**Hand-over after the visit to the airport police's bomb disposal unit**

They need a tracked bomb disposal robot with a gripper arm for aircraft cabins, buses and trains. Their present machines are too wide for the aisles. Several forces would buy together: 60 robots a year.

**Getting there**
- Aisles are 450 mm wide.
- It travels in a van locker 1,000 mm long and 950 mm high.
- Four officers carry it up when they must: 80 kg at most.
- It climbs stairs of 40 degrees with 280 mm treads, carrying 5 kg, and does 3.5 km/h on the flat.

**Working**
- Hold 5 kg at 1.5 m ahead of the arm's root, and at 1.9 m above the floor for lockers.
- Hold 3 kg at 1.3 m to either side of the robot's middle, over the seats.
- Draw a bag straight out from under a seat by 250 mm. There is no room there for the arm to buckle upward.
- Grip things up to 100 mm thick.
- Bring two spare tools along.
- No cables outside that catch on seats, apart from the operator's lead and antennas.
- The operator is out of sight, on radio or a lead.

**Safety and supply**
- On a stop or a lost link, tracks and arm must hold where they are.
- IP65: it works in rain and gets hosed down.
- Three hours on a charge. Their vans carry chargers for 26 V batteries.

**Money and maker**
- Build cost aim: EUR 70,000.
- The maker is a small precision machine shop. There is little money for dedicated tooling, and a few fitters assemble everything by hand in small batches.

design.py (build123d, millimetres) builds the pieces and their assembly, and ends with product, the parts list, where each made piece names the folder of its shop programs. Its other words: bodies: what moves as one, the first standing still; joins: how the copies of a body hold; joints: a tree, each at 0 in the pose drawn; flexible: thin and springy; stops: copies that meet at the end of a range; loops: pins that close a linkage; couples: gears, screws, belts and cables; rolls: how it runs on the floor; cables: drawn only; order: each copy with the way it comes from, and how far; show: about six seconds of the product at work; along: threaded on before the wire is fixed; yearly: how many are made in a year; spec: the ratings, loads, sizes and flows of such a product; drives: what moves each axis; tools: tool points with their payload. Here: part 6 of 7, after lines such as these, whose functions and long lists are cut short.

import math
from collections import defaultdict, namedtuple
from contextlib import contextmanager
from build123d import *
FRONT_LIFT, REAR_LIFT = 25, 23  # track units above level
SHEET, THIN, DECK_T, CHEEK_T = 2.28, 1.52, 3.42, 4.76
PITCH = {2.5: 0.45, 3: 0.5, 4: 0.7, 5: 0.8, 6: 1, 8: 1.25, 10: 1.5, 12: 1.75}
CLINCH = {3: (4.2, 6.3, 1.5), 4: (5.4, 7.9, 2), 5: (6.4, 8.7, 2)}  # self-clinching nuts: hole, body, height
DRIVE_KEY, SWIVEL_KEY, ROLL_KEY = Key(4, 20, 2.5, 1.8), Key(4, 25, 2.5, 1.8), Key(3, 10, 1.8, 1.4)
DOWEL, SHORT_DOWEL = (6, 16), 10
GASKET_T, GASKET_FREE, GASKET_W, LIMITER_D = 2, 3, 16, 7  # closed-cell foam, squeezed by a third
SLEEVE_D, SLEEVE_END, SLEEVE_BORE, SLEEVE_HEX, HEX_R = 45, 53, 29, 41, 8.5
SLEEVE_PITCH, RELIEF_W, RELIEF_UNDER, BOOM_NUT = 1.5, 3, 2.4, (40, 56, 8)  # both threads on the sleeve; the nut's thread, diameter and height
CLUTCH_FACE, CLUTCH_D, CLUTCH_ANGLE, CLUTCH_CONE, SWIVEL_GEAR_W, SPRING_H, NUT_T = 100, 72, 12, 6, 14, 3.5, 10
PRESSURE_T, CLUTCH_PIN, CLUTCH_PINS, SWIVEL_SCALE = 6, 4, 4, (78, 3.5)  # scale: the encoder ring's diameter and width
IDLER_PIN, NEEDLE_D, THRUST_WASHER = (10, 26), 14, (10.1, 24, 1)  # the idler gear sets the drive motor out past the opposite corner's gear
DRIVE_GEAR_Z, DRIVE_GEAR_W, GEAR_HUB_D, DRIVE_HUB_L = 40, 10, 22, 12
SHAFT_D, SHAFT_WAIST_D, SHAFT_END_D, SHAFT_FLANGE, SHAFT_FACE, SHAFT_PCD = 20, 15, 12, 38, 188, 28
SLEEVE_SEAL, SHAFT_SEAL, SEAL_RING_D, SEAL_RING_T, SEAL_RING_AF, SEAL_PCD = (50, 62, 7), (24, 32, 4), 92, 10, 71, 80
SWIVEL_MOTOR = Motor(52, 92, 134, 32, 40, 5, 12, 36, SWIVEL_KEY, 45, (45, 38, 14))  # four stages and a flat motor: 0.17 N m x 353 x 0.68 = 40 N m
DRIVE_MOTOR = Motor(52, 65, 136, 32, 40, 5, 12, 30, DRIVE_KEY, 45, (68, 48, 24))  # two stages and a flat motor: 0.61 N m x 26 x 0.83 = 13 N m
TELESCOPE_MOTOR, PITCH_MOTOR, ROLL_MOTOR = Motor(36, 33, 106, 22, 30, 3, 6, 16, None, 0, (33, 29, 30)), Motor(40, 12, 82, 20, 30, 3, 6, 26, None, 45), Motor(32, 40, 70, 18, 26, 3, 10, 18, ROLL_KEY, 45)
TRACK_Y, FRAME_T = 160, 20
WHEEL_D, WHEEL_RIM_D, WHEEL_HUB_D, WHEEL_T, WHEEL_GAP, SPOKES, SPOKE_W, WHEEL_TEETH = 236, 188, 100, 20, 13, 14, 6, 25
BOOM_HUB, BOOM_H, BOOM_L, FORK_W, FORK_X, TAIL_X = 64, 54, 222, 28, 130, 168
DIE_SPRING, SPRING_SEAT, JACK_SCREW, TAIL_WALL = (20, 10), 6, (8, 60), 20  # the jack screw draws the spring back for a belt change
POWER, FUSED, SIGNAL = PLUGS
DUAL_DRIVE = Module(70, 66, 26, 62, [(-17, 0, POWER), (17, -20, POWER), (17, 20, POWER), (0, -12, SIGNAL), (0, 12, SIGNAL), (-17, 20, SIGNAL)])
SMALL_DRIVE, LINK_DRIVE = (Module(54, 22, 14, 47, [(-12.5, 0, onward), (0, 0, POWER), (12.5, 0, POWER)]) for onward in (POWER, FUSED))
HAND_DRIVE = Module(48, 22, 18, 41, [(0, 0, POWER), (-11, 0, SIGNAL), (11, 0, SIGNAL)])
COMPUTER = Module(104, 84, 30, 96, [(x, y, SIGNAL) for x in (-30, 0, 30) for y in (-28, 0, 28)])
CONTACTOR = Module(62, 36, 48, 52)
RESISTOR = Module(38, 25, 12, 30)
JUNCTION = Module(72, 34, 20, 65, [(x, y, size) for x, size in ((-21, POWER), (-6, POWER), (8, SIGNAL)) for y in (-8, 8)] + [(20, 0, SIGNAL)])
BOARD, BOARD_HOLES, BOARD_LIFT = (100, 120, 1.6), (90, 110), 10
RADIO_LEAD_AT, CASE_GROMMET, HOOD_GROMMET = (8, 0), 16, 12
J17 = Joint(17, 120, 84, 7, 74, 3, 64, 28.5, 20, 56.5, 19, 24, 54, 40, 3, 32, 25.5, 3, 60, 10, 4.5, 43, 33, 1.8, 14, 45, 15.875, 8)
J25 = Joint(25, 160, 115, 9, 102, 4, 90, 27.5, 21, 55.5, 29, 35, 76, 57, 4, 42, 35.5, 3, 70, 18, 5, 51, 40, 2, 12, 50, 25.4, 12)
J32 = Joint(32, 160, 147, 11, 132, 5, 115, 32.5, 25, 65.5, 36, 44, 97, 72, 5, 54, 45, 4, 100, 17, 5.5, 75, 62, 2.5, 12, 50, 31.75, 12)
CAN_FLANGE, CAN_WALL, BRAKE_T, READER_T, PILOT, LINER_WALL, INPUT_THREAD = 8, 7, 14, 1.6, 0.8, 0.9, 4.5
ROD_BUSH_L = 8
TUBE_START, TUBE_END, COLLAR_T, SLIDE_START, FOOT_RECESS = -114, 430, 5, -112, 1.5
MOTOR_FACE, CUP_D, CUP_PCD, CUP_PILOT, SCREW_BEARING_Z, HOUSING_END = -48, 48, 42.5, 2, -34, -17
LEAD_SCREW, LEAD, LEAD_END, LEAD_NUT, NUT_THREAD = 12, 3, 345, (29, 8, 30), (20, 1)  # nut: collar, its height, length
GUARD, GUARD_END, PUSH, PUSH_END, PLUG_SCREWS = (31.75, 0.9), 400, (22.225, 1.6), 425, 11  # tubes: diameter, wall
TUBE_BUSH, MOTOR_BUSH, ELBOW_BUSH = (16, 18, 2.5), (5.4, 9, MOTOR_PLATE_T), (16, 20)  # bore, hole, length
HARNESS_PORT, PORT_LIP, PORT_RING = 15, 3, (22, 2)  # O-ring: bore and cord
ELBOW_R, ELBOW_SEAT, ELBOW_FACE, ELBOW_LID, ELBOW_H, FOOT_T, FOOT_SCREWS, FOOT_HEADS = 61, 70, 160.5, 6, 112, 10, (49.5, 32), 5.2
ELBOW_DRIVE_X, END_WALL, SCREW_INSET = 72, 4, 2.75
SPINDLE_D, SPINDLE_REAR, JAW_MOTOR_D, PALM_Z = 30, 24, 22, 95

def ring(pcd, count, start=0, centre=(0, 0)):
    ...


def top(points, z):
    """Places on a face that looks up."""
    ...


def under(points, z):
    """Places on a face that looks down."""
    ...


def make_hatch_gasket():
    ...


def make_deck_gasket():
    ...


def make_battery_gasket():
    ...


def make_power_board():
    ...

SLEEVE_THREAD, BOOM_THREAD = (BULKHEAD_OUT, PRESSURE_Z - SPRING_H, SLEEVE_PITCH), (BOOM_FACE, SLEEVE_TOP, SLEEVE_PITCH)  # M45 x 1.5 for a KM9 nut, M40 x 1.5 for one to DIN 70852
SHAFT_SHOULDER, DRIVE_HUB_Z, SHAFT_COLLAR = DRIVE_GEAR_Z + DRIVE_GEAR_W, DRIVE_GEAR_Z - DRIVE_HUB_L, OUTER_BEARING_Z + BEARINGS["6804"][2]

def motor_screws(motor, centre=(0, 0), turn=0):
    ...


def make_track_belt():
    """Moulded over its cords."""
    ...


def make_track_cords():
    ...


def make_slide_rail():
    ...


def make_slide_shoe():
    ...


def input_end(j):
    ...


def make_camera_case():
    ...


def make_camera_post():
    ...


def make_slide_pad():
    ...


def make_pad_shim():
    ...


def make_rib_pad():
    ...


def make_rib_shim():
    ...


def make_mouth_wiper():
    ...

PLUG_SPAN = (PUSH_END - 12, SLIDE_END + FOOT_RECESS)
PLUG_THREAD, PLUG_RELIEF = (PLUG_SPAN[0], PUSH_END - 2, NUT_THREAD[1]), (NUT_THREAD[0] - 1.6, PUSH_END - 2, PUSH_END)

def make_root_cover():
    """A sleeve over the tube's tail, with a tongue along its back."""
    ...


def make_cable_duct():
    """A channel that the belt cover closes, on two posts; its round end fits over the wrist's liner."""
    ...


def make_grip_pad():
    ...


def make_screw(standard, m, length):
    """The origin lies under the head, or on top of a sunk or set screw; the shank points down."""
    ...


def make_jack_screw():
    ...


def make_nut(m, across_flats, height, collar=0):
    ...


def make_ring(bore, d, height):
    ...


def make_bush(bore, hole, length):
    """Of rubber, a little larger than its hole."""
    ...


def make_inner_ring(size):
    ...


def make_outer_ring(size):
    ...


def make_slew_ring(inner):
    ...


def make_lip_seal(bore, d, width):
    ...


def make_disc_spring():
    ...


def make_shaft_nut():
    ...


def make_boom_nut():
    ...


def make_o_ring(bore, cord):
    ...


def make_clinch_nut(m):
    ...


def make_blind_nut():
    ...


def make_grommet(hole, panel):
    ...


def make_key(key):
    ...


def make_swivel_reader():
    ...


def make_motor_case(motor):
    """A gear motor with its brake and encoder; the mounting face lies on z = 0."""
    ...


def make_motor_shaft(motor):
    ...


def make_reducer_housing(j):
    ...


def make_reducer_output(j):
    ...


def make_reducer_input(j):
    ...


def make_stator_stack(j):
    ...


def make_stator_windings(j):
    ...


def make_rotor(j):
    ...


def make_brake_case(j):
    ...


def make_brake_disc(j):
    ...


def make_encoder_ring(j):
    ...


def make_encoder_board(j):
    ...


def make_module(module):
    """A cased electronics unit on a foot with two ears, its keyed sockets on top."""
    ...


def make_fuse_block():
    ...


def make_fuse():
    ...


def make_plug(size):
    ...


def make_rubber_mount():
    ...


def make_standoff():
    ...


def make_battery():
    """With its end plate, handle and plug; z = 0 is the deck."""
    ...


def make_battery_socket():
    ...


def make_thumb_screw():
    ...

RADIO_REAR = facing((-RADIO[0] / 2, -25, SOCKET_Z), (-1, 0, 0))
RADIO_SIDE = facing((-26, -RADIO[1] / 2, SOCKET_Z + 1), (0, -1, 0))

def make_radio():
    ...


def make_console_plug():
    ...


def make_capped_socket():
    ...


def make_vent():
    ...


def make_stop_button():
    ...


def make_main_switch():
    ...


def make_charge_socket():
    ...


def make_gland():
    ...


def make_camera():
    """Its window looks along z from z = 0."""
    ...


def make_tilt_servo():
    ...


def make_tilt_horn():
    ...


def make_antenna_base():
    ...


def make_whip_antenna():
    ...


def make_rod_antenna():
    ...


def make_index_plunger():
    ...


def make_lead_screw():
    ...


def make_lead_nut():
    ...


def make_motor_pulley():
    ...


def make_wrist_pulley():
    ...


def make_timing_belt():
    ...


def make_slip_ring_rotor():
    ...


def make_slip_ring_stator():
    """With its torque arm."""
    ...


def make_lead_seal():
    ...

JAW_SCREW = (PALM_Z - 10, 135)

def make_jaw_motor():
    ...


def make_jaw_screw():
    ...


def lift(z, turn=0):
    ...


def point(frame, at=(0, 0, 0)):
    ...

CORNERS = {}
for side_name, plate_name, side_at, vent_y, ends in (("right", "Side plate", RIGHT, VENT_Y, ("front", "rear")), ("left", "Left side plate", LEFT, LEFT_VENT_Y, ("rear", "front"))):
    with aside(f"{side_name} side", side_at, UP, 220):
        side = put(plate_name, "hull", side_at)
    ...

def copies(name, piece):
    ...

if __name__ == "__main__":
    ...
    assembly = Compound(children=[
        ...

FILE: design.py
        *copies("Slide rail", make_slide_rail()),  # Slide rail
        *copies("Slide shoe", make_slide_shoe()),  # Slide shoe
        *copies("Slide pad", make_slide_pad()),  # Slide pad
        *copies("Pad shim", make_pad_shim()),  # Pad shim
        *copies("Rib pad", make_rib_pad()),  # Rib pad
        *copies("Rib shim", make_rib_shim()),  # Rib shim
        *copies("Root cover", make_root_cover()),  # Root cover
        *copies("Cable duct", make_cable_duct()),  # Cable duct
        *copies("Camera case", make_camera_case()),  # Camera case
        *copies("Camera post", make_camera_post()),  # Camera post
        *copies("Track belt", make_track_belt()),  # Track belt
        *copies("Grip pad", make_grip_pad()),  # Grip pad
        *copies("Deck gasket", make_deck_gasket()),  # Deck gasket
        *copies("Hatch gasket", make_hatch_gasket()),  # Hatch gasket
        *copies("Battery gasket", make_battery_gasket()),  # Battery gasket
        *copies("Mouth wiper", make_mouth_wiper()),  # Mouth wiper
        *copies("Power board", make_power_board()),  # Power board
        *copies("Bearing 3200 outer", make_outer_ring("3200")),  # Bearing 3200 outer
        *copies("Bearing 3200 inner", make_inner_ring("3200")),  # Bearing 3200 inner
        *copies("Bearing 6804 outer", make_outer_ring("6804")),  # Bearing 6804 outer
        *copies("Bearing 6804 inner", make_inner_ring("6804")),  # Bearing 6804 inner
        *copies("Bearing 6901 outer", make_outer_ring("6901")),  # Bearing 6901 outer
        *copies("Bearing 6901 inner", make_inner_ring("6901")),  # Bearing 6901 inner
        *copies("Bearing 6806 outer", make_outer_ring("6806")),  # Bearing 6806 outer
        *copies("Bearing 6806 inner", make_inner_ring("6806")),  # Bearing 6806 inner
        *copies("Bearing 6808 outer", make_outer_ring("6808")),  # Bearing 6808 outer
        *copies("Bearing 6808 inner", make_inner_ring("6808")),  # Bearing 6808 inner
        *copies("Bearing 6909 outer", make_outer_ring("6909")),  # Bearing 6909 outer
        *copies("Bearing 6909 inner", make_inner_ring("6909")),  # Bearing 6909 inner
        *copies("Slewing ring outer", make_slew_ring(False)),  # Slewing ring outer
        *copies("Slewing ring inner", make_slew_ring(True)),  # Slewing ring inner
        *copies("Swivel motor", make_motor_case(SWIVEL_MOTOR)),  # Swivel motor
        *copies("Swivel motor shaft", make_motor_shaft(SWIVEL_MOTOR)),  # Swivel motor shaft
        *copies("Drive motor", make_motor_case(DRIVE_MOTOR)),  # Drive motor
        *copies("Drive motor shaft", make_motor_shaft(DRIVE_MOTOR)),  # Drive motor shaft
        *copies("Telescope motor", make_motor_case(TELESCOPE_MOTOR)),  # Telescope motor
        *copies("Telescope motor shaft", make_motor_shaft(TELESCOPE_MOTOR)),  # Telescope motor shaft
        *copies("Pitch motor", make_motor_case(PITCH_MOTOR)),  # Pitch motor
        *copies("Pitch motor shaft", make_motor_shaft(PITCH_MOTOR)),  # Pitch motor shaft
        *copies("Roll motor", make_motor_case(ROLL_MOTOR)),  # Roll motor
        *copies("Roll motor shaft", make_motor_shaft(ROLL_MOTOR)),  # Roll motor shaft
        *copies("Reducer 17 housing", make_reducer_housing(J17)),  # Reducer 17 housing
        *copies("Reducer 17 output", make_reducer_output(J17)),  # Reducer 17 output
        *copies("Reducer 17 input", make_reducer_input(J17)),  # Reducer 17 input
        *copies("Stator 17", make_stator_stack(J17)),  # Stator 17
        *copies("Windings 17", make_stator_windings(J17)),  # Windings 17
        *copies("Rotor 17", make_rotor(J17)),  # Rotor 17
        *copies("Brake 17", make_brake_case(J17)),  # Brake 17
        *copies("Brake disc 17", make_brake_disc(J17)),  # Brake disc 17
        *copies("Encoder board 17", make_encoder_board(J17)),  # Encoder board 17
        *copies("Encoder ring 17", make_encoder_ring(J17)),  # Encoder ring 17
        *copies("Reducer 25 housing", make_reducer_housing(J25)),  # Reducer 25 housing
        *copies("Reducer 25 output", make_reducer_output(J25)),  # Reducer 25 output
        *copies("Reducer 25 input", make_reducer_input(J25)),  # Reducer 25 input
        *copies("Stator 25", make_stator_stack(J25)),  # Stator 25
        *copies("Windings 25", make_stator_windings(J25)),  # Windings 25
        *copies("Rotor 25", make_rotor(J25)),  # Rotor 25
        *copies("Brake 25", make_brake_case(J25)),  # Brake 25
        *copies("Brake disc 25", make_brake_disc(J25)),  # Brake disc 25
        *copies("Encoder board 25", make_encoder_board(J25)),  # Encoder board 25
        *copies("Encoder ring 25", make_encoder_ring(J25)),  # Encoder ring 25
        *copies("Reducer 32 housing", make_reducer_housing(J32)),  # Reducer 32 housing
        *copies("Reducer 32 output", make_reducer_output(J32)),  # Reducer 32 output
        *copies("Reducer 32 input", make_reducer_input(J32)),  # Reducer 32 input
        *copies("Stator 32", make_stator_stack(J32)),  # Stator 32
        *copies("Windings 32", make_stator_windings(J32)),  # Windings 32
        *copies("Rotor 32", make_rotor(J32)),  # Rotor 32
        *copies("Brake 32", make_brake_case(J32)),  # Brake 32
        *copies("Brake disc 32", make_brake_disc(J32)),  # Brake disc 32
        *copies("Encoder board 32", make_encoder_board(J32)),  # Encoder board 32
        *copies("Encoder ring 32", make_encoder_ring(J32)),  # Encoder ring 32
        *copies("Swivel encoder ring", make_ring(CLUTCH_D + 0.05, *SWIVEL_SCALE)),  # Swivel encoder ring
        *copies("Swivel encoder reader", make_swivel_reader()),  # Swivel encoder reader
        *copies("Disc spring", make_disc_spring()),  # Disc spring
        *copies("Clutch nut", make_shaft_nut()),  # Clutch nut
        *copies("Boom nut", make_boom_nut()),  # Boom nut
        *copies("Idler pin", make_ring(0, *IDLER_PIN)),  # Idler pin
        *copies("Needle bush", make_ring(IDLER_PIN[0] + 0.04, NEEDLE_D, DRIVE_GEAR_W)),  # Needle bush
        *copies("Thrust washer", make_ring(*THRUST_WASHER)),  # Thrust washer
        *copies("Sleeve seal", make_lip_seal(*SLEEVE_SEAL)),  # Sleeve seal
        *copies("Shaft seal", make_lip_seal(*SHAFT_SEAL)),  # Shaft seal
        *copies("Bonded seal", make_ring(6.7, 11, 1)),  # Bonded seal
        *copies("Drive key", make_key(DRIVE_KEY)),  # Drive key
        *copies("Swivel key", make_key(SWIVEL_KEY)),  # Swivel key
        *copies("Roll key", make_key(ROLL_KEY)),  # Roll key
        *copies("Gasket limiter", make_ring(5.2, LIMITER_D, GASKET_T)),  # Gasket limiter
        *copies("Blind nut M5", make_blind_nut()),  # Blind nut M5
        *copies("Antenna bush", make_ring(2.7, 6.6, ROD_BUSH_L)),  # Antenna bush
        *copies("Harness bush", make_bush(5.5, 13, 10)),  # Harness bush
        *copies("Elbow bush", make_bush(*ELBOW_BUSH, END_WALL)),  # Elbow bush
        *copies("Foot bush", make_bush(8, 16, FOOT_T - FOOT_RECESS)),  # Foot bush
        *copies("Motor bush", make_bush(*MOTOR_BUSH)),  # Motor bush
        *copies("Tube bush", make_bush(*TUBE_BUSH)),  # Tube bush
        *copies("Port O-ring", make_o_ring(*PORT_RING)),  # Port O-ring
        *copies("Lead seal", make_lead_seal()),  # Lead seal
        *copies("Sleeve spacer", make_ring(SLEEVE_D + 0.1, 52, WHEEL_GAP - FRAME_T / 2)),  # Sleeve spacer
        *copies("Shaft spacer", make_ring(SHAFT_D + 0.1, 24, SLEEVE_END - SHAFT_SHOULDER)),  # Shaft spacer
        *copies("Bearing shim", make_ring(10.1, 14, 1)),  # Bearing shim
        *copies("End washer", make_ring(5.3, 15, 1.2)),  # End washer
        *copies("Tension spring", make_ring(DIE_SPRING[1], DIE_SPRING[0], TAIL_X - FORK_X)),  # Tension spring
        *copies("Track cords", make_track_cords()),  # Track cords
        *copies("Timing belt", make_timing_belt()),  # Timing belt
        *copies("Motor pulley", make_motor_pulley()),  # Motor pulley
        *copies("Wrist pulley", make_wrist_pulley()),  # Wrist pulley
        *copies("Lead screw", make_lead_screw()),  # Lead screw
        *copies("Lead nut", make_lead_nut()),  # Lead nut
        *copies("Jaw motor", make_jaw_motor()),  # Jaw motor
        *copies("Jaw screw", make_jaw_screw()),  # Jaw screw
        *copies("Slip ring rotor", make_slip_ring_rotor()),  # Slip ring rotor
        *copies("Slip ring stator", make_slip_ring_stator()),  # Slip ring stator
        *copies("Battery", make_battery()),  # Battery
        *copies("Battery socket", make_battery_socket()),  # Battery socket
        *copies("Thumb screw", make_thumb_screw()),  # Thumb screw
        *copies("Dual servo drive", make_module(DUAL_DRIVE)),  # Dual servo drive
        *copies("Servo drive", make_module(SMALL_DRIVE)),  # Servo drive
        *copies("Hand drive", make_module(HAND_DRIVE)),  # Hand drive
        *copies("Computer", make_module(COMPUTER)),  # Computer
        *copies("Contactor", make_module(CONTACTOR)),  # Contactor
        *copies("Fuse block", make_fuse_block()),  # Fuse block
        *copies("Fuse 25 A", make_fuse()),  # Fuse 25 A
        *copies("Fuse 20 A", make_fuse()),  # Fuse 20 A
        *copies("Fuse 15 A", make_fuse()),  # Fuse 15 A
        *copies("Brake resistor", make_module(RESISTOR)),  # Brake resistor
        *copies("Junction box", make_module(JUNCTION)),  # Junction box
        *copies("Power plug", make_plug(POWER)),  # Power plug
        *copies("Fused plug", make_plug(FUSED)),  # Fused plug
        *copies("Signal plug", make_plug(SIGNAL)),  # Signal plug
        *copies("Radio box", make_radio()),  # Radio box
        *copies("Console plug", make_console_plug()),  # Console plug
        *copies("Capped socket", make_capped_socket()),  # Capped socket
        *copies("Camera", make_camera()),  # Camera
        *copies("Tilt servo", make_tilt_servo()),  # Tilt servo
        *copies("Tilt horn", make_tilt_horn()),  # Tilt horn
        *copies("Antenna base", make_antenna_base()),  # Antenna base
        *copies("Whip antenna", make_whip_antenna()),  # Whip antenna
        *copies("Rod antenna", make_rod_antenna()),  # Rod antenna
        *copies("Stop button", make_stop_button()),  # Stop button
        *copies("Main switch", make_main_switch()),  # Main switch
        *copies("Charge socket", make_charge_socket()),  # Charge socket
        *copies("Breather vent", make_vent()),  # Breather vent
        *copies("Index plunger", make_index_plunger()),  # Index plunger
        *copies("Rubber mount", make_rubber_mount()),  # Rubber mount
        *copies("Standoff", make_standoff()),  # Standoff
        *copies("Board standoff", make_ring(3, CLINCH[3][0], BOARD_LIFT)),  # Board standoff
        *copies("Clinch nut M3", make_clinch_nut(3)),  # Clinch nut M3
        *copies("Clinch nut M4", make_clinch_nut(4)),  # Clinch nut M4
        *copies("Case grommet", make_grommet(CASE_GROMMET, SHEET)),  # Case grommet
        *copies("Hood grommet", make_grommet(HOOD_GROMMET, THIN)),  # Hood grommet
        *copies("Socket cap", make_capped_socket()),  # Socket cap
        *copies("Lead gland", make_gland()),  # Lead gland
        *copies("Lock nut M16x1", make_nut(16, 19, 2.5)),  # Lock nut M16x1
        *copies("Lock nut M16x1.5", make_nut(16, 19, 2.8)),  # Lock nut M16x1.5
        *copies("Lock nut M22x1.5", make_nut(22, 27, 4)),  # Lock nut M22x1.5
        *copies("Nut M6", make_nut(6, 10, 5.2)),  # Nut M6
        *copies("Thin nut M10", make_nut(10, 16, 5)),  # Thin nut M10
        *copies("Pivot nut", make_nut(10, 16, 8.4, 3)),  # Pivot nut
        *copies("Pivot screw", make_screw("ISO4762", 10, 45)),  # Pivot screw
        *copies("Jack screw", make_jack_screw()),  # Jack screw
        *copies("Pivot washer", make_ring(10.5, 20, 2)),  # Pivot washer
        *copies("Tapping screw", make_screw("TAPPING", 2.9, 13)),  # Tapping screw
        *copies("Dowel 3x10", make_ring(0, 3, 10)),  # Dowel 3x10
        *copies("Dowel 4x10", make_ring(0, 4, SHORT_DOWEL)),  # Dowel 4x10
        *copies("Dowel 4x20", make_ring(0, 4, 20)),  # Dowel 4x20
        *copies("Dowel 4x36", make_ring(0, 4, 36)),  # Dowel 4x36
        *copies("Dowel 6x16", make_ring(0, 6, 16)),  # Dowel 6x16
        *copies("Button screw M3x6", make_screw("ISO7380", 3, 6)),  # Button screw M3x6
        *copies("Button screw M3x8", make_screw("ISO7380", 3, 8)),  # Button screw M3x8
        *copies("Button screw M3x12", make_screw("ISO7380", 3, 12)),  # Button screw M3x12
        *copies("Button screw M4x6", make_screw("ISO7380", 4, 6)),  # Button screw M4x6
        *copies("Button screw M4x8", make_screw("ISO7380", 4, 8)),  # Button screw M4x8
        *copies("Button screw M4x10", make_screw("ISO7380", 4, 10)),  # Button screw M4x10
        *copies("Button screw M5x10", make_screw("ISO7380", 5, 10)),  # Button screw M5x10
        *copies("Button screw M5x12", make_screw("ISO7380", 5, 12)),  # Button screw M5x12
        *copies("Button screw M6x16", make_screw("ISO7380", 6, 16)),  # Button screw M6x16
        *copies("Button screw M6x20", make_screw("ISO7380", 6, 20)),  # Button screw M6x20
        *copies("Cap screw M3x6", make_screw("ISO4762", 3, 6)),  # Cap screw M3x6
        *copies("Cap screw M3x8", make_screw("ISO4762", 3, 8)),  # Cap screw M3x8
        *copies("Cap screw M3x10", make_screw("ISO4762", 3, 10)),  # Cap screw M3x10
        *copies("Cap screw M3x12", make_screw("ISO4762", 3, 12)),  # Cap screw M3x12
        *copies("Cap screw M3x16", make_screw("ISO4762", 3, 16)),  # Cap screw M3x16
        *copies("Cap screw M3x20", make_screw("ISO4762", 3, 20)),  # Cap screw M3x20
        *copies("Cap screw M3x25", make_screw("ISO4762", 3, 25)),  # Cap screw M3x25
        *copies("Cap screw M3x35", make_screw("ISO4762", 3, 35)),  # Cap screw M3x35
        *copies("Cap screw M3x45", make_screw("ISO4762", 3, 45)),  # Cap screw M3x45
        *copies("Cap screw M3x50", make_screw("ISO4762", 3, 50)),  # Cap screw M3x50
        *copies("Cap screw M4x8", make_screw("ISO4762", 4, 8)),  # Cap screw M4x8
        *copies("Cap screw M4x10", make_screw("ISO4762", 4, 10)),  # Cap screw M4x10
        *copies("Cap screw M4x12", make_screw("ISO4762", 4, 12)),  # Cap screw M4x12
        *copies("Cap screw M4x16", make_screw("ISO4762", 4, 16)),  # Cap screw M4x16
        *copies("Cap screw M4x20", make_screw("ISO4762", 4, 20)),  # Cap screw M4x20
        *copies("Cap screw M4x25", make_screw("ISO4762", 4, 25)),  # Cap screw M4x25
        *copies("Cap screw M4x30", make_screw("ISO4762", 4, 30)),  # Cap screw M4x30
        *copies("Cap screw M4x50", make_screw("ISO4762", 4, 50)),  # Cap screw M4x50
        *copies("Cap screw M5x12", make_screw("ISO4762", 5, 12)),  # Cap screw M5x12
        *copies("Cap screw M5x16", make_screw("ISO4762", 5, 16)),  # Cap screw M5x16
        *copies("Cap screw M5x20", make_screw("ISO4762", 5, 20)),  # Cap screw M5x20
        *copies("Cap screw M5x25", make_screw("ISO4762", 5, 25)),  # Cap screw M5x25
        *copies("Cap screw M5x30", make_screw("ISO4762", 5, 30)),  # Cap screw M5x30
        *copies("Cap screw M6x16", make_screw("ISO4762", 6, 16)),  # Cap screw M6x16
        *copies("Cap screw M6x25", make_screw("ISO4762", 6, 25)),  # Cap screw M6x25
        *copies("Set screw M3x4", make_screw("ISO4026", 3, 4)),  # Set screw M3x4
        *copies("Set screw M3x5", make_screw("ISO4026", 3, 5)),  # Set screw M3x5
        *copies("Set screw M4x5", make_screw("ISO4026", 4, 5)),  # Set screw M4x5
        *copies("Sunk screw M3x8", make_screw("ISO10642", 3, 8)),  # Sunk screw M3x8
        *copies("Sunk screw M3x25", make_screw("ISO10642", 3, 25)),  # Sunk screw M3x25
        *copies("Sunk screw M4x10", make_screw("ISO10642", 4, 10)),  # Sunk screw M4x10
        *copies("Sunk screw M4x12", make_screw("ISO10642", 4, 12)),  # Sunk screw M4x12
        *copies("Sunk screw M4x16", make_screw("ISO10642", 4, 16)),  # Sunk screw M4x16
        *copies("Sunk screw M5x12", make_screw("ISO10642", 5, 12)),  # Sunk screw M5x12
        *copies("Sunk screw M5x16", make_screw("ISO10642", 5, 16)),  # Sunk screw M5x16
    ])

AL6061, AL6063, AL7075, AL5052 = "aluminium 6061-T6", "aluminium 6063-T6", "aluminium 7075-T6", "aluminium 5052-H32"
STEEL, ACETAL = "alloy steel 42CrMo4", "acetal (POM)"
BLACK, BRONZE, BRIGHT = "#1d1e20 anodised aluminium", "#5d5540 anodised aluminium", "#a39a90 anodised aluminium"
POWDER, BARE, RUBBER = "#1d1e20 paint", "aluminium", "black rubber"
SCREW_STANDARDS = {"Cap": "ISO4762", "Button": "ISO7380", "Sunk": "ISO10642", "Set": "ISO4026"}


def made(folder, material, finish, **more):
    return {"folder": folder, "material": material, "finish": finish, **more}


def bought(name, material, finish, grams, threads=None):
    return {"bought": name, "material": material, "finish": finish, "grams": grams, **({"threads": threads} if threads else {})}


def thread(male, d, start, end, pitch=None):
    return {"male": male, "d": d, "pitch": pitch or PITCH[d], "from": list(start), "to": list(end)}


def hole_thread(place, d, depth, pitch=None):
    return thread(False, d, point(place), point(place, (0, 0, -depth)), pitch)


def motor_threads(motor):
    return [hole_thread(p, motor.screw, 2 * motor.screw) for p in top(motor_screws(motor), 0)]


def output_threads(j):
    return [hole_thread(p, j.out_screw, 1.5 * j.out_screw) for p in top(ring(j.out_pcd, 12), j.out)]


def input_threads(j):
    return [hole_thread(p, j.in_screw, INPUT_THREAD) for p in under(ring(j.in_pcd, 6), input_end(j))]


BRACED, STOWED = [{f"{c} swivel": rise - (FRONT_LIFT if "front" in c else REAR_LIFT) for c in CORNERS} for rise in (16, 93)]

product = {
    "name": "Telemax bomb disposal robot",
    "yearly": 60,
    "pieces": {
        "Side plate": made("side_plate", AL6061, POWDER),
        "Left side plate": made("left_side_plate", AL6061, POWDER),
        "Turret base": made("turret_base", AL6061, POWDER),
        "Shoulder wall": made("shoulder_wall", AL6061, POWDER),
        "Turret wall": made("turret_wall", AL6061, POWDER),
        "Deck": made("deck", AL6061, POWDER),
        "End rail": made("end_rail", AL6061, BARE),
        "Fuse hatch": made("fuse_hatch", AL6061, POWDER),
        "Turret neck": made("turret_neck", AL6061, BLACK),
        "Bearing clamp": made("bearing_clamp", AL6061, BLACK),
        "Output shim": made("output_shim", AL6061, BARE),
        "Shoulder plate": made("shoulder_plate", AL6061, BLACK),
        "Mouth collar": made("mouth_collar", AL6061, BLACK),
        "Motor plate": made("motor_plate", AL6061, BLACK),
        "Magazine base": made("magazine_base", AL6061, BLACK),
        "Battery guide": made("battery_guide", AL6061, BLACK),
        "Magazine post": made("magazine_post", AL6061, BLACK),
        "Antenna bracket": made("antenna_bracket", AL6061, BLACK),
        "Seal ring": made("seal_ring", AL6061, BLACK),
        "Seal race": made("seal_race", AL7075, BLACK),
        "Belly pan": made("belly_pan", AL5052, POWDER),
        "Battery case": made("battery_case", AL5052, POWDER),
        "Rear hood": made("rear_hood", AL5052, POWDER),
        "Front hood": made("front_hood", AL5052, POWDER),
        "Outer tube": made("outer_tube", AL6063, BLACK),
        "Arm strip": made("arm_strip", AL5052, BLACK),
        "Drive tray": made("drive_tray", AL5052, BARE),
        "Computer shelf": made("computer_shelf", AL5052, BARE),
        "Bulkhead": made("bulkhead", AL6061, BARE),
        "Turret frame": made("turret_frame", AL6061, BARE),
        "Bulkhead post": made("bulkhead_post", AL6061, BARE),
        "Drive bracket": made("drive_bracket", AL6061, BARE),
        "Motor can 17": made("motor_can_17", AL6061, BARE),
        "Motor can 25": made("motor_can_25", AL6061, BARE),
        "Motor can 32": made("motor_can_32", AL6061, BARE),
        "Motor flange": made("motor_flange", AL6061, BARE),
        "Bearing housing": made("bearing_housing", AL6061, BARE),
        "Guard tube": made("guard_tube", AL6061, BARE),
        "Push tube": made("push_tube", AL6061, BARE, threads=[thread(False, NUT_THREAD[0], (0, 0, a), (0, 0, b), NUT_THREAD[1]) for a, b in ((LEAD_NUT[1], LEAD_NUT[2] + 2), (PUSH_END, PLUG_SPAN[0] - 2))]),
        "Tube plug": made("tube_plug", AL6061, BARE, threads=[thread(True, NUT_THREAD[0], (0, 0, PLUG_THREAD[0]), (0, 0, PLUG_THREAD[1]), NUT_THREAD[1])]),
        "Roll bracket": made("roll_bracket", AL6061, BARE),
        "Cable liner 17": made("cable_liner_17", AL6061, BARE),
        "Cable liner 25": made("cable_liner_25", AL6061, BARE),
        "Cable liner 32": made("cable_liner_32", AL6061, BARE),
        "Wrist liner": made("wrist_liner", AL6061, BARE),
        "Swivel sleeve": made("swivel_sleeve", AL7075, BARE, threads=[thread(True, d, (0, 0, start), (0, 0, end), pitch) for d, (start, end, pitch) in ((SLEEVE_D, SLEEVE_THREAD), (BOOM_NUT[0], BOOM_THREAD))]),
        "Spacer tube": made("spacer_tube", AL6061, BARE),
        "Rotor hub 17": made("rotor_hub_17", AL7075, BARE),
        "Rotor hub 25": made("rotor_hub_25", AL7075, BARE),
        "Rotor hub 32": made("rotor_hub_32", AL7075, BARE),
        "Roll spindle": made("roll_spindle", AL7075, BARE),
        "Spoked wheel": made("spoked_wheel", AL7075, BRONZE),
        "Swivel boom": made("swivel_boom", AL7075, BRONZE),
        "Rocker": made("rocker", AL7075, BRONZE),
        "Wheel hub": made("wheel_hub", AL6061, BRONZE),
        "Bearing cap": made("bearing_cap", AL6061, BRONZE),
        "Idler disc": made("idler_disc", AL6061, BRONZE),
        "Tensioner cheek": made("tensioner_cheek", AL6061, BRIGHT),
        "Camera bezel": made("camera_bezel", AL6061, BRIGHT),
        "Camera hub": made("camera_hub", AL6061, BRIGHT),
        "Elbow foot": made("elbow_foot", AL6061, BRIGHT),
        "Elbow housing": made("elbow_housing", AL6061, BRIGHT),
        "Elbow link": made("elbow_link", AL6061, BRIGHT),
        "Roll housing": made("roll_housing", AL6061, BRIGHT),
        "Roll flange": made("roll_flange", AL6061, BRIGHT),
        "Forearm cone": made("forearm_cone", AL6061, BRIGHT),
        "Wrist drum": made("wrist_drum", AL6061, BRIGHT),
        "Wrist arm": made("wrist_arm", AL6061, BRIGHT),
        "Gripper body": made("gripper_body", AL6061, BRIGHT),
        "Gripper lid": made("gripper_lid", AL6061, BRIGHT),
        "Gripper face": made("gripper_face", AL6061, BRIGHT),
        "Camera block": made("camera_block", AL6061, BRIGHT),
        "Elbow cover": made("elbow_cover", AL6061, BRIGHT),
        "Link cover": made("link_cover", AL5052, BRIGHT),
        "Drum cover": made("drum_cover", AL5052, BRIGHT),
        "Belt cover": made("belt_cover", AL5052, BRIGHT),
        "Inner tube": made("inner_tube", AL6063, BRIGHT),
        "Forearm tube": made("forearm_tube", AL6063, BRIGHT),
        "Palm": made("palm", AL7075, BLACK),
        "Finger": made("finger", AL7075, BLACK),
        "Drive shaft": made("drive_shaft", STEEL, "blackened steel"),
        "Swivel gear": made("swivel_gear", STEEL, "blackened steel"),
        "Swivel pinion": made("swivel_pinion", STEEL, "blackened steel"),
        "Drive gear": made("drive_gear", STEEL, "blackened steel"),
        "Idler gear": made("idler_gear", STEEL, "blackened steel"),
        "Drive pinion": made("drive_pinion", STEEL, "blackened steel"),
        "Roll gear": made("roll_gear", STEEL, "blackened steel"),
        "Roll pinion": made("roll_pinion", STEEL, "blackened steel"),
        "Crank link": made("crank_link", STEEL, "blackened steel"),
        "Follower link": made("follower_link", STEEL, "blackened steel"),
        "Idler axle": made("idler_axle", "stainless steel 303", "stainless steel"),
        "Pressure plate": made("pressure_plate", AL7075, BARE),
        "Jaw nut": made("jaw_nut", "phosphor bronze", "bronze"),
        "Slide rail": made("slide_rail", ACETAL, "black plastic"),
        "Slide shoe": made("slide_shoe", ACETAL, "black plastic"),
        "Slide pad": made("slide_pad", ACETAL, "black plastic"),
        "Pad shim": made("pad_shim", AL5052, BARE),
        "Rib pad": made("rib_pad", ACETAL, "black plastic"),
        "Rib shim": made("rib_shim", AL5052, BARE),
        "Root cover": made("root_cover", "PA12", "#1d1e20 paint"),
        "Cable duct": made("cable_duct", "PA12", "white plastic"),
        "Camera case": made("camera_case", "PA12", "#1d1e20 paint"),
        "Camera post": made("camera_post", "PA12", "#1d1e20 paint"),
        "Track belt": made("track_belt", "rubber NR", RUBBER),
        "Grip pad": made("grip_pad", "rubber NR", RUBBER),
        "Deck gasket": made("deck_gasket", "foam", RUBBER),
        "Hatch gasket": made("hatch_gasket", "foam", RUBBER),
        "Battery gasket": made("battery_gasket", "foam", RUBBER),
        "Mouth wiper": made("mouth_wiper", "rubber NBR", RUBBER),
        "Power board": made("power_board", "FR4", "green plastic"),
        "Bearing 3200 outer": bought("double-row angular contact ball bearing 3200-2RS, 10 x 30 x 14", "bearing steel", "steel", 35),
        "Bearing 3200 inner": bought("double-row angular contact ball bearing 3200-2RS, 10 x 30 x 14", "bearing steel", "steel", 16),
        "Bearing 6804 outer": {"bought": "BEARING 6804"},
        "Bearing 6804 inner": {"bought": "BEARING 6804"},
        "Bearing 6901 outer": {"bought": "BEARING 6901"},
        "Bearing 6901 inner": {"bought": "BEARING 6901"},
        "Bearing 6806 outer": bought("sealed ball bearing 6806-2RS, 30 x 42 x 7", "bearing steel", "steel", 16),
        "Bearing 6806 inner": bought("sealed ball bearing 6806-2RS, 30 x 42 x 7", "bearing steel", "steel", 10),
        "Bearing 6808 outer": bought("sealed ball bearing 6808-2RS, 40 x 52 x 7", "bearing steel", "steel", 20),
        "Bearing 6808 inner": bought("sealed ball bearing 6808-2RS, 40 x 52 x 7", "bearing steel", "steel", 13),
        "Bearing 6909 outer": bought("sealed ball bearing 6909-2RS, 45 x 68 x 12", "bearing steel", "steel", 82),
        "Bearing 6909 inner": bought("sealed ball bearing 6909-2RS, 45 x 68 x 12", "bearing steel", "steel", 48),
        "Slewing ring outer": bought("sealed crossed roller bearing RA11008UU, 110 x 126 x 8, static moment 1000 N m", "bearing steel", "steel", 82),
        "Slewing ring inner": bought("sealed crossed roller bearing RA11008UU, 110 x 126 x 8, static moment 1000 N m", "bearing steel", "steel", 68),
        "Swivel motor": bought("planetary gear motor 52 mm, 353 to 1, 40 N m, peak 60, shock 80, flat brushless motor 45 mm, 24 V 90 W, with brake and encoder", "steel", "#2b2c2e paint", 1090, motor_threads(SWIVEL_MOTOR)),
        "Swivel motor shaft": bought("planetary gear motor 52 mm, 353 to 1, 40 N m, peak 60, shock 80, flat brushless motor 45 mm, 24 V 90 W, with brake and encoder", "steel", "steel", 40),
        "Drive motor": bought("planetary gear motor 52 mm, 26 to 1, 13 N m, peak 20, flat brushless motor 68 mm, 24 V 300 W, with brake and encoder", "steel", "#2b2c2e paint", 1100, motor_threads(DRIVE_MOTOR)),
        "Drive motor shaft": bought("planetary gear motor 52 mm, 26 to 1, 13 N m, peak 20, flat brushless motor 68 mm, 24 V 300 W, with brake and encoder", "steel", "steel", 36, [thread(False, 5, (0, 0, DRIVE_MOTOR.reach - 0.5), (0, 0, DRIVE_MOTOR.reach - 12.5))]),
        "Telescope motor": bought("brushless planetary gear motor 36 mm, 24 V 100 W, 10 to 1, 1.7 N m, with spring brake 0.1 N m, multi-turn absolute encoder and CAN drive", "steel", "#2b2c2e paint", 440, motor_threads(TELESCOPE_MOTOR)),
        "Telescope motor shaft": bought("brushless planetary gear motor 36 mm, 24 V 100 W, 10 to 1, 1.7 N m, with spring brake 0.1 N m, multi-turn absolute encoder and CAN drive", "steel", "steel", 5),
        "Pitch motor": bought("brushless servo motor 40 mm, 24 V 60 W, 0.16 N m, with brake, multi-turn absolute encoder and CAN drive", "steel", "#2b2c2e paint", 390, motor_threads(PITCH_MOTOR)),
        "Pitch motor shaft": bought("brushless servo motor 40 mm, 24 V 60 W, 0.16 N m, with brake, multi-turn absolute encoder and CAN drive", "steel", "steel", 7),
        "Roll motor": bought("brushless planetary gear motor 32 mm, 24 V 20 W, 190 to 1, 5 N m, with brake and multi-turn absolute encoder", "steel", "#2b2c2e paint", 265, motor_threads(ROLL_MOTOR)),
        "Roll motor shaft": bought("brushless planetary gear motor 32 mm, 24 V 20 W, 190 to 1, 5 N m, with brake and multi-turn absolute encoder", "steel", "steel", 10),
        "Reducer 17 housing": bought("strain wave reducer, hollow unit 17, 120 to 1, 24 N m, bore 19", "steel", "blackened steel", 680),
        "Reducer 17 output": bought("strain wave reducer, hollow unit 17, 120 to 1, 24 N m, bore 19", "steel", "steel", 200, output_threads(J17)),
        "Reducer 17 input": bought("strain wave reducer, hollow unit 17, 120 to 1, 24 N m, bore 19", "steel", "steel", 120, input_threads(J17)),
        "Stator 17": bought("frameless servo motor kit 60 x 10, bore 33, 0.5 N m, 24 V winding, with Hall sensors", "laminated silicon steel", "steel", 68),
        "Windings 17": bought("frameless servo motor kit 60 x 10, bore 33, 0.5 N m, 24 V winding, with Hall sensors", "copper, potted", "copper", 72),
        "Rotor 17": bought("frameless servo motor kit 60 x 10, bore 33, 0.5 N m, 24 V winding, with Hall sensors", "steel ring with neodymium magnets", "nickel", 54),
        "Brake 17": bought("spring-applied ring brake 0.4 N m, 24 V, size 17", "steel", "blackened steel", 150),
        "Brake disc 17": bought("spring-applied ring brake 0.4 N m, 24 V, size 17", "aluminium", "aluminium", 30),

        "Encoder board 17": bought("multi-turn absolute magnetic ring encoder, 19 bit and 16 bit of turns, Wiegand counter without battery, size 17", "FR4", "green plastic", 11),
        "Encoder ring 17": bought("multi-turn absolute magnetic ring encoder, 19 bit and 16 bit of turns, Wiegand counter without battery, size 17", "stainless steel", "steel", 8),
        "Reducer 25 housing": bought("strain wave reducer, hollow unit 25, 160 to 1, 67 N m, bore 29", "steel", "blackened steel", 1428),
        "Reducer 25 output": bought("strain wave reducer, hollow unit 25, 160 to 1, 67 N m, bore 29", "steel", "steel", 420, output_threads(J25)),
        "Reducer 25 input": bought("strain wave reducer, hollow unit 25, 160 to 1, 67 N m, bore 29", "steel", "steel", 200, input_threads(J25)),
        "Stator 25": bought("frameless servo motor kit 70 x 18, bore 40, 1.25 N m, 24 V winding, with Hall sensors", "laminated silicon steel", "steel", 161),
        "Windings 25": bought("frameless servo motor kit 70 x 18, bore 40, 1.25 N m, 24 V winding, with Hall sensors", "copper, potted", "copper", 110),
        "Rotor 25": bought("frameless servo motor kit 70 x 18, bore 40, 1.25 N m, 24 V winding, with Hall sensors", "steel ring with neodymium magnets", "nickel", 112),
        "Brake 25": bought("spring-applied ring brake 1 N m, 24 V, size 25", "steel", "blackened steel", 190),
        "Brake disc 25": bought("spring-applied ring brake 1 N m, 24 V, size 25", "aluminium", "aluminium", 35),
        "Encoder board 25": bought("multi-turn absolute magnetic ring encoder, 19 bit and 16 bit of turns, Wiegand counter without battery, size 25", "FR4", "green plastic", 15),
        "Encoder ring 25": bought("multi-turn absolute magnetic ring encoder, 19 bit and 16 bit of turns, Wiegand counter without battery, size 25", "stainless steel", "steel", 12),
        "Reducer 32 housing": bought("high-torque strain wave reducer, hollow unit 32, 160 to 1, 178 N m at 2000 rpm, 281 N m mean load, bore 36", "steel", "blackened steel", 3060),
        "Reducer 32 output": bought("high-torque strain wave reducer, hollow unit 32, 160 to 1, 178 N m at 2000 rpm, 281 N m mean load, bore 36", "steel", "steel", 900, output_threads(J32)),
        "Reducer 32 input": bought("high-torque strain wave reducer, hollow unit 32, 160 to 1, 178 N m at 2000 rpm, 281 N m mean load, bore 36", "steel", "steel", 400, input_threads(J32)),
        "Stator 32": bought("frameless servo motor kit 100 x 17, bore 62, 2.7 N m, 24 V winding, with Hall sensors", "laminated silicon steel", "steel", 289),
        "Windings 32": bought("frameless servo motor kit 100 x 17, bore 62, 2.7 N m, 24 V winding, with Hall sensors", "copper, potted", "copper", 262),
        "Rotor 32": bought("frameless servo motor kit 100 x 17, bore 62, 2.7 N m, 24 V winding, with Hall sensors", "steel ring with neodymium magnets", "nickel", 196),
        "Brake 32": bought("spring-applied ring brake 2.5 N m, 24 V, size 32", "steel", "blackened steel", 340),
        "Brake disc 32": bought("spring-applied ring brake 2.5 N m, 24 V, size 32", "aluminium", "aluminium", 70),
        "Encoder board 32": bought("multi-turn absolute magnetic ring encoder, 19 bit and 16 bit of turns, Wiegand counter without battery, size 32", "FR4", "green plastic", 19),
        "Encoder ring 32": bought("multi-turn absolute magnetic ring encoder, 19 bit and 16 bit of turns, Wiegand counter without battery, size 32", "stainless steel", "steel", 16),
        "Swivel encoder ring": bought("absolute magnetic encoder ring and reader 78, bore 72", "stainless steel", "steel", 20),
        "Swivel encoder reader": bought("absolute magnetic encoder ring and reader 78, bore 72", "plastic", "blue plastic", 6),
        "Disc spring": bought("disc spring 71 x 46 x 2.5 for torque limiters, free height 4.6, 7000 N", "spring steel", "blackened steel", 45),
        "Clutch nut": bought("self-locking shaft nut KM9, M45 x 1.5", "steel", "steel", 120, [thread(False, SLEEVE_D, (0, 0, 0), (0, 0, NUT_T), SLEEVE_THREAD[2])]),
        "Boom nut": bought("slotted shaft nut DIN 70852, M40 x 1.5, set with thread locker", "steel", "zinc steel", 68, [thread(False, BOOM_NUT[0], (0, 0, 0), (0, 0, BOOM_NUT[2]), SLEEVE_PITCH)]),
        "Idler pin": bought("hardened and ground dowel pin 10 h6 x 26", "bearing steel", "steel", 16),
        "Needle bush": bought("drawn cup needle roller bush HK1010, 10 x 14 x 10", "bearing steel", "steel", 4),
        "Thrust washer": bought("hardened thrust washer AS1024, 10 x 24 x 1", "spring steel", "steel", 3),
        "Sleeve seal": bought("rotary shaft seal 50 x 62 x 7, type A, nbr", "rubber", RUBBER, 17),
        "Shaft seal": bought("slim rotary shaft seal 24 x 32 x 4, type G, nbr", "rubber", RUBBER, 2.5),
        "Bonded seal": bought("bonded seal M6, 6.7 x 11 x 1, nitrile, 400 bar", "steel and nitrile rubber", "zinc steel", 0.4),
        "Drive key": bought("parallel key DIN6885 A 4 x 4 x 20, steel C45", "steel", "steel", 2.4),
        "Swivel key": bought("parallel key DIN6885 A 4 x 4 x 25, steel C45", "steel", "steel", 3),
        "Roll key": bought("parallel key DIN6885 A 3 x 3 x 10, steel C45", "steel", "steel", 0.7),
        "Gasket limiter": bought("spacer ring 5.2 x 7 x 2", "stainless steel", "stainless steel", 0.3),
        "Blind nut M5": bought("sealed blind self-clinching nut M5, for a 6.4 hole", "stainless steel", "stainless steel", 1.6, [thread(False, 5, (0, 0, -0.9), (0, 0, 7.6))]),
        "Antenna bush": bought("split rubber cable bush for a 6.5 hole, bore 2.7, 8 long", "rubber", RUBBER, 0.3),
        "Harness bush": bought("split rubber cable bush for a 13 hole, bore 5.5, 10 long", "rubber", RUBBER, 1.2),
        "Elbow bush": bought("split rubber cable bush for a 20 hole, bore 16, 4 long", "rubber", RUBBER, 0.6),
        "Foot bush": bought("split rubber strain relief bush for a 16 hole, bore 8, 8.5 long", "rubber", RUBBER, 1.5),
        "Motor bush": bought("split rubber cable bush for a 9 hole, bore 5.4, 8 long", "rubber", RUBBER, 0.4),
        "Tube bush": bought("split rubber cable bush for an 18 hole, bore 16, 2.5 long", "rubber", RUBBER, 0.3),
        "Port O-ring": bought("O-ring 22 x 2, EPDM", "rubber", RUBBER, 0.3),
        "Lead seal": bought("split rubber wire seal 5.4 x 3.4, bore 1.6", "rubber", RUBBER, 0.1),
        "Sleeve spacer": bought("support ring 45 x 52 x 3, steel", "steel", "steel", 12),
        "Shaft spacer": bought("support ring 20 x 24 x 3, steel", "steel", "steel", 3),
        "Bearing shim": bought("support ring 10 x 14 x 1, steel", "steel", "steel", 0.6),
        "End washer": bought("large washer ISO7093 M5", "steel", "zinc steel", 1.5),
        "Tension spring": bought("die spring ISO 10243 red, 20 x 10, free length 44, 112 N a mm", "spring steel", "#b0281e paint", 42),
        "Track cords": {**bought("endless rubberised aramid cord ply 64 x 1, 48 cords, 1694 long, breaking load 40 kN", "aramid", "black rubber", 130), "flexible": True},
        "Timing belt": {**bought("timing belt round-tooth 3 mm, 9 wide, endless, 360 long, 120 teeth", "rubber", RUBBER, 7), "flexible": True},
        "Motor pulley": bought("flanged timing pulley 20-3M-09 with hub, bore 6", "aluminium", "aluminium", 11, [thread(False, 3, (-7.5, 0, 3), (-2.5, 0, 3))]),
        "Wrist pulley": bought("timing pulley HTD 3M, 48 teeth, 9 mm belt, flange mounted, bore 19", "aluminium", "aluminium", 35),
        "Lead screw": bought("trapezoidal lead screw Tr12 x 3 with machined end and screw-in nut M20x1", "steel", "steel", 280, [thread(True, 10, (0, 0, SCREW_BEARING_Z - 9), (0, 0, SCREW_BEARING_Z), 0.75)]),
        "Lead nut": bought("trapezoidal lead screw Tr12 x 3 with machined end and screw-in nut M20x1", "bronze", "bronze", 77, [thread(True, NUT_THREAD[0], (0, 0, LEAD_NUT[1]), (0, 0, LEAD_NUT[2]), NUT_THREAD[1])]),
        "Jaw motor": bought("brushless planetary gear motor 22 mm, 24 V 40 W, 53 to 1, 1 N m, with multi-turn absolute encoder, sealed thrust bearing and M6 lead screw", "steel", "#2b2c2e paint", 150),
        "Jaw screw": bought("brushless planetary gear motor 22 mm, 24 V 40 W, 53 to 1, 1 N m, with multi-turn absolute encoder, sealed thrust bearing and M6 lead screw", "steel", "steel", 11, [thread(True, 6, (0, 0, PALM_Z + 1), (0, 0, JAW_SCREW[1]))]),
        "Slip ring rotor": bought("capsule slip ring 15.5 x 24, 18 ways, 2 A, with rotor flange and torque arm", "brass", "gold", 8),
        "Slip ring stator": bought("capsule slip ring 15.5 x 24, 18 ways, 2 A, with rotor flange and torque arm", "plastic", "black plastic", 14),
        "Battery": bought("sealed slide-in lithium-ion battery pack 26 V 40 Ah, IP65 case, with handle, plug, protection board, 60 A fuse, 15 A charge port and thermistor", "plastic", "#1d1e20 plastic", 6200),
        "Battery socket": bought("sealed blind-mate battery socket, 2 x 75 A, 2 x 15 A and 3 signal contacts", "plastic", "black plastic", 70),
        "Thumb screw": bought("knurled thumb screw M5 x 10, head 14", "stainless steel", "stainless steel", 15, [thread(True, 5, (0, 0, 0), (0, 0, -10))]),
        "Dual servo drive": bought("two-axis servo drive 24 V (to 50), 2 x 20 A, CAN, with brake outputs and safe stop input", "aluminium", "#3c4f78 paint", 130),
        "Servo drive": bought("miniature servo drive 24 V, 10 A, CAN, with brake output", "aluminium", "#3c4f78 paint", 22),
        "Hand drive": bought("miniature two-axis servo drive 24 V, 2 x 3 A, CAN, with two encoder inputs, brake output and camera feed-through", "aluminium", "#3c4f78 paint", 30),
        "Computer": bought("fanless embedded computer 12 V 10 W with CAN, video encoder and tilt sensor", "aluminium", "aluminium", 300),
        "Contactor": bought("DC contactor 100 A, coil 24 V 3 W", "plastic", "black plastic", 170),
        "Fuse block": bought("mini blade fuse block with minus bar, six outlets", "plastic", "black plastic", 70),
        **{f"Fuse {amps} A": bought(f"mini blade fuse {amps} A, 58 V", "plastic", f"{colour} plastic", 0.6) for amps, colour in ((25, "white"), (20, "yellow"), (15, "blue"))},
        "Brake resistor": bought("thick film braking resistor SOT-227, 3.3 ohm", "plastic", "black plastic", 30),
        "Junction box": bought("plug-in junction box for supply, stop line, CAN and video, outlets fused 15 A, 7.5 A and 1 A", "plastic", "black plastic", 45),
        "Power plug": bought("keyed hybrid plug 11 mm, 3 x 25 A and 8 signal contacts", "plastic", "black plastic", 4),
        "Fused plug": bought("keyed hybrid plug 11 mm with a 7.5 A fuse", "plastic", "red plastic", 6),
        "Signal plug": bought("keyed miniature plug 6 mm, 3 A contacts", "plastic", "black plastic", 1),
        "Radio box": bought("sealed radio and line modem 12 V 8 W, with coaxial ports for 430 MHz and 2.3 GHz", "aluminium", "#a9b6c0 paint", 750, [hole_thread(RADIO_REAR, 12, 10, 1), hole_thread(RADIO_SIDE * lift(2), 12, 10, 1)]),
        "Console plug": bought("sealed circular plug M12, 8 ways, with boot", "plastic", "black plastic", 45, [thread(True, 12, (0, 0, 0), (0, 0, -9), 1)]),
        "Capped socket": bought("sealed panel socket M12, 8 ways, with cap", "brass", "nickel", 16, [thread(True, 12, (0, 0, 0), (0, 0, -8), 1)]),
        "Camera": bought("sealed colour bullet camera 20 mm, 12 V 1 W, with LED ring", "aluminium", "#15161a plastic", 28),
        "Tilt servo": bought("sealed hollow-shaft servo actuator 32 mm, 24 V 5 W, 1 N m, with absolute encoder and CAN drive", "aluminium", "#2b2c2e paint", 62),
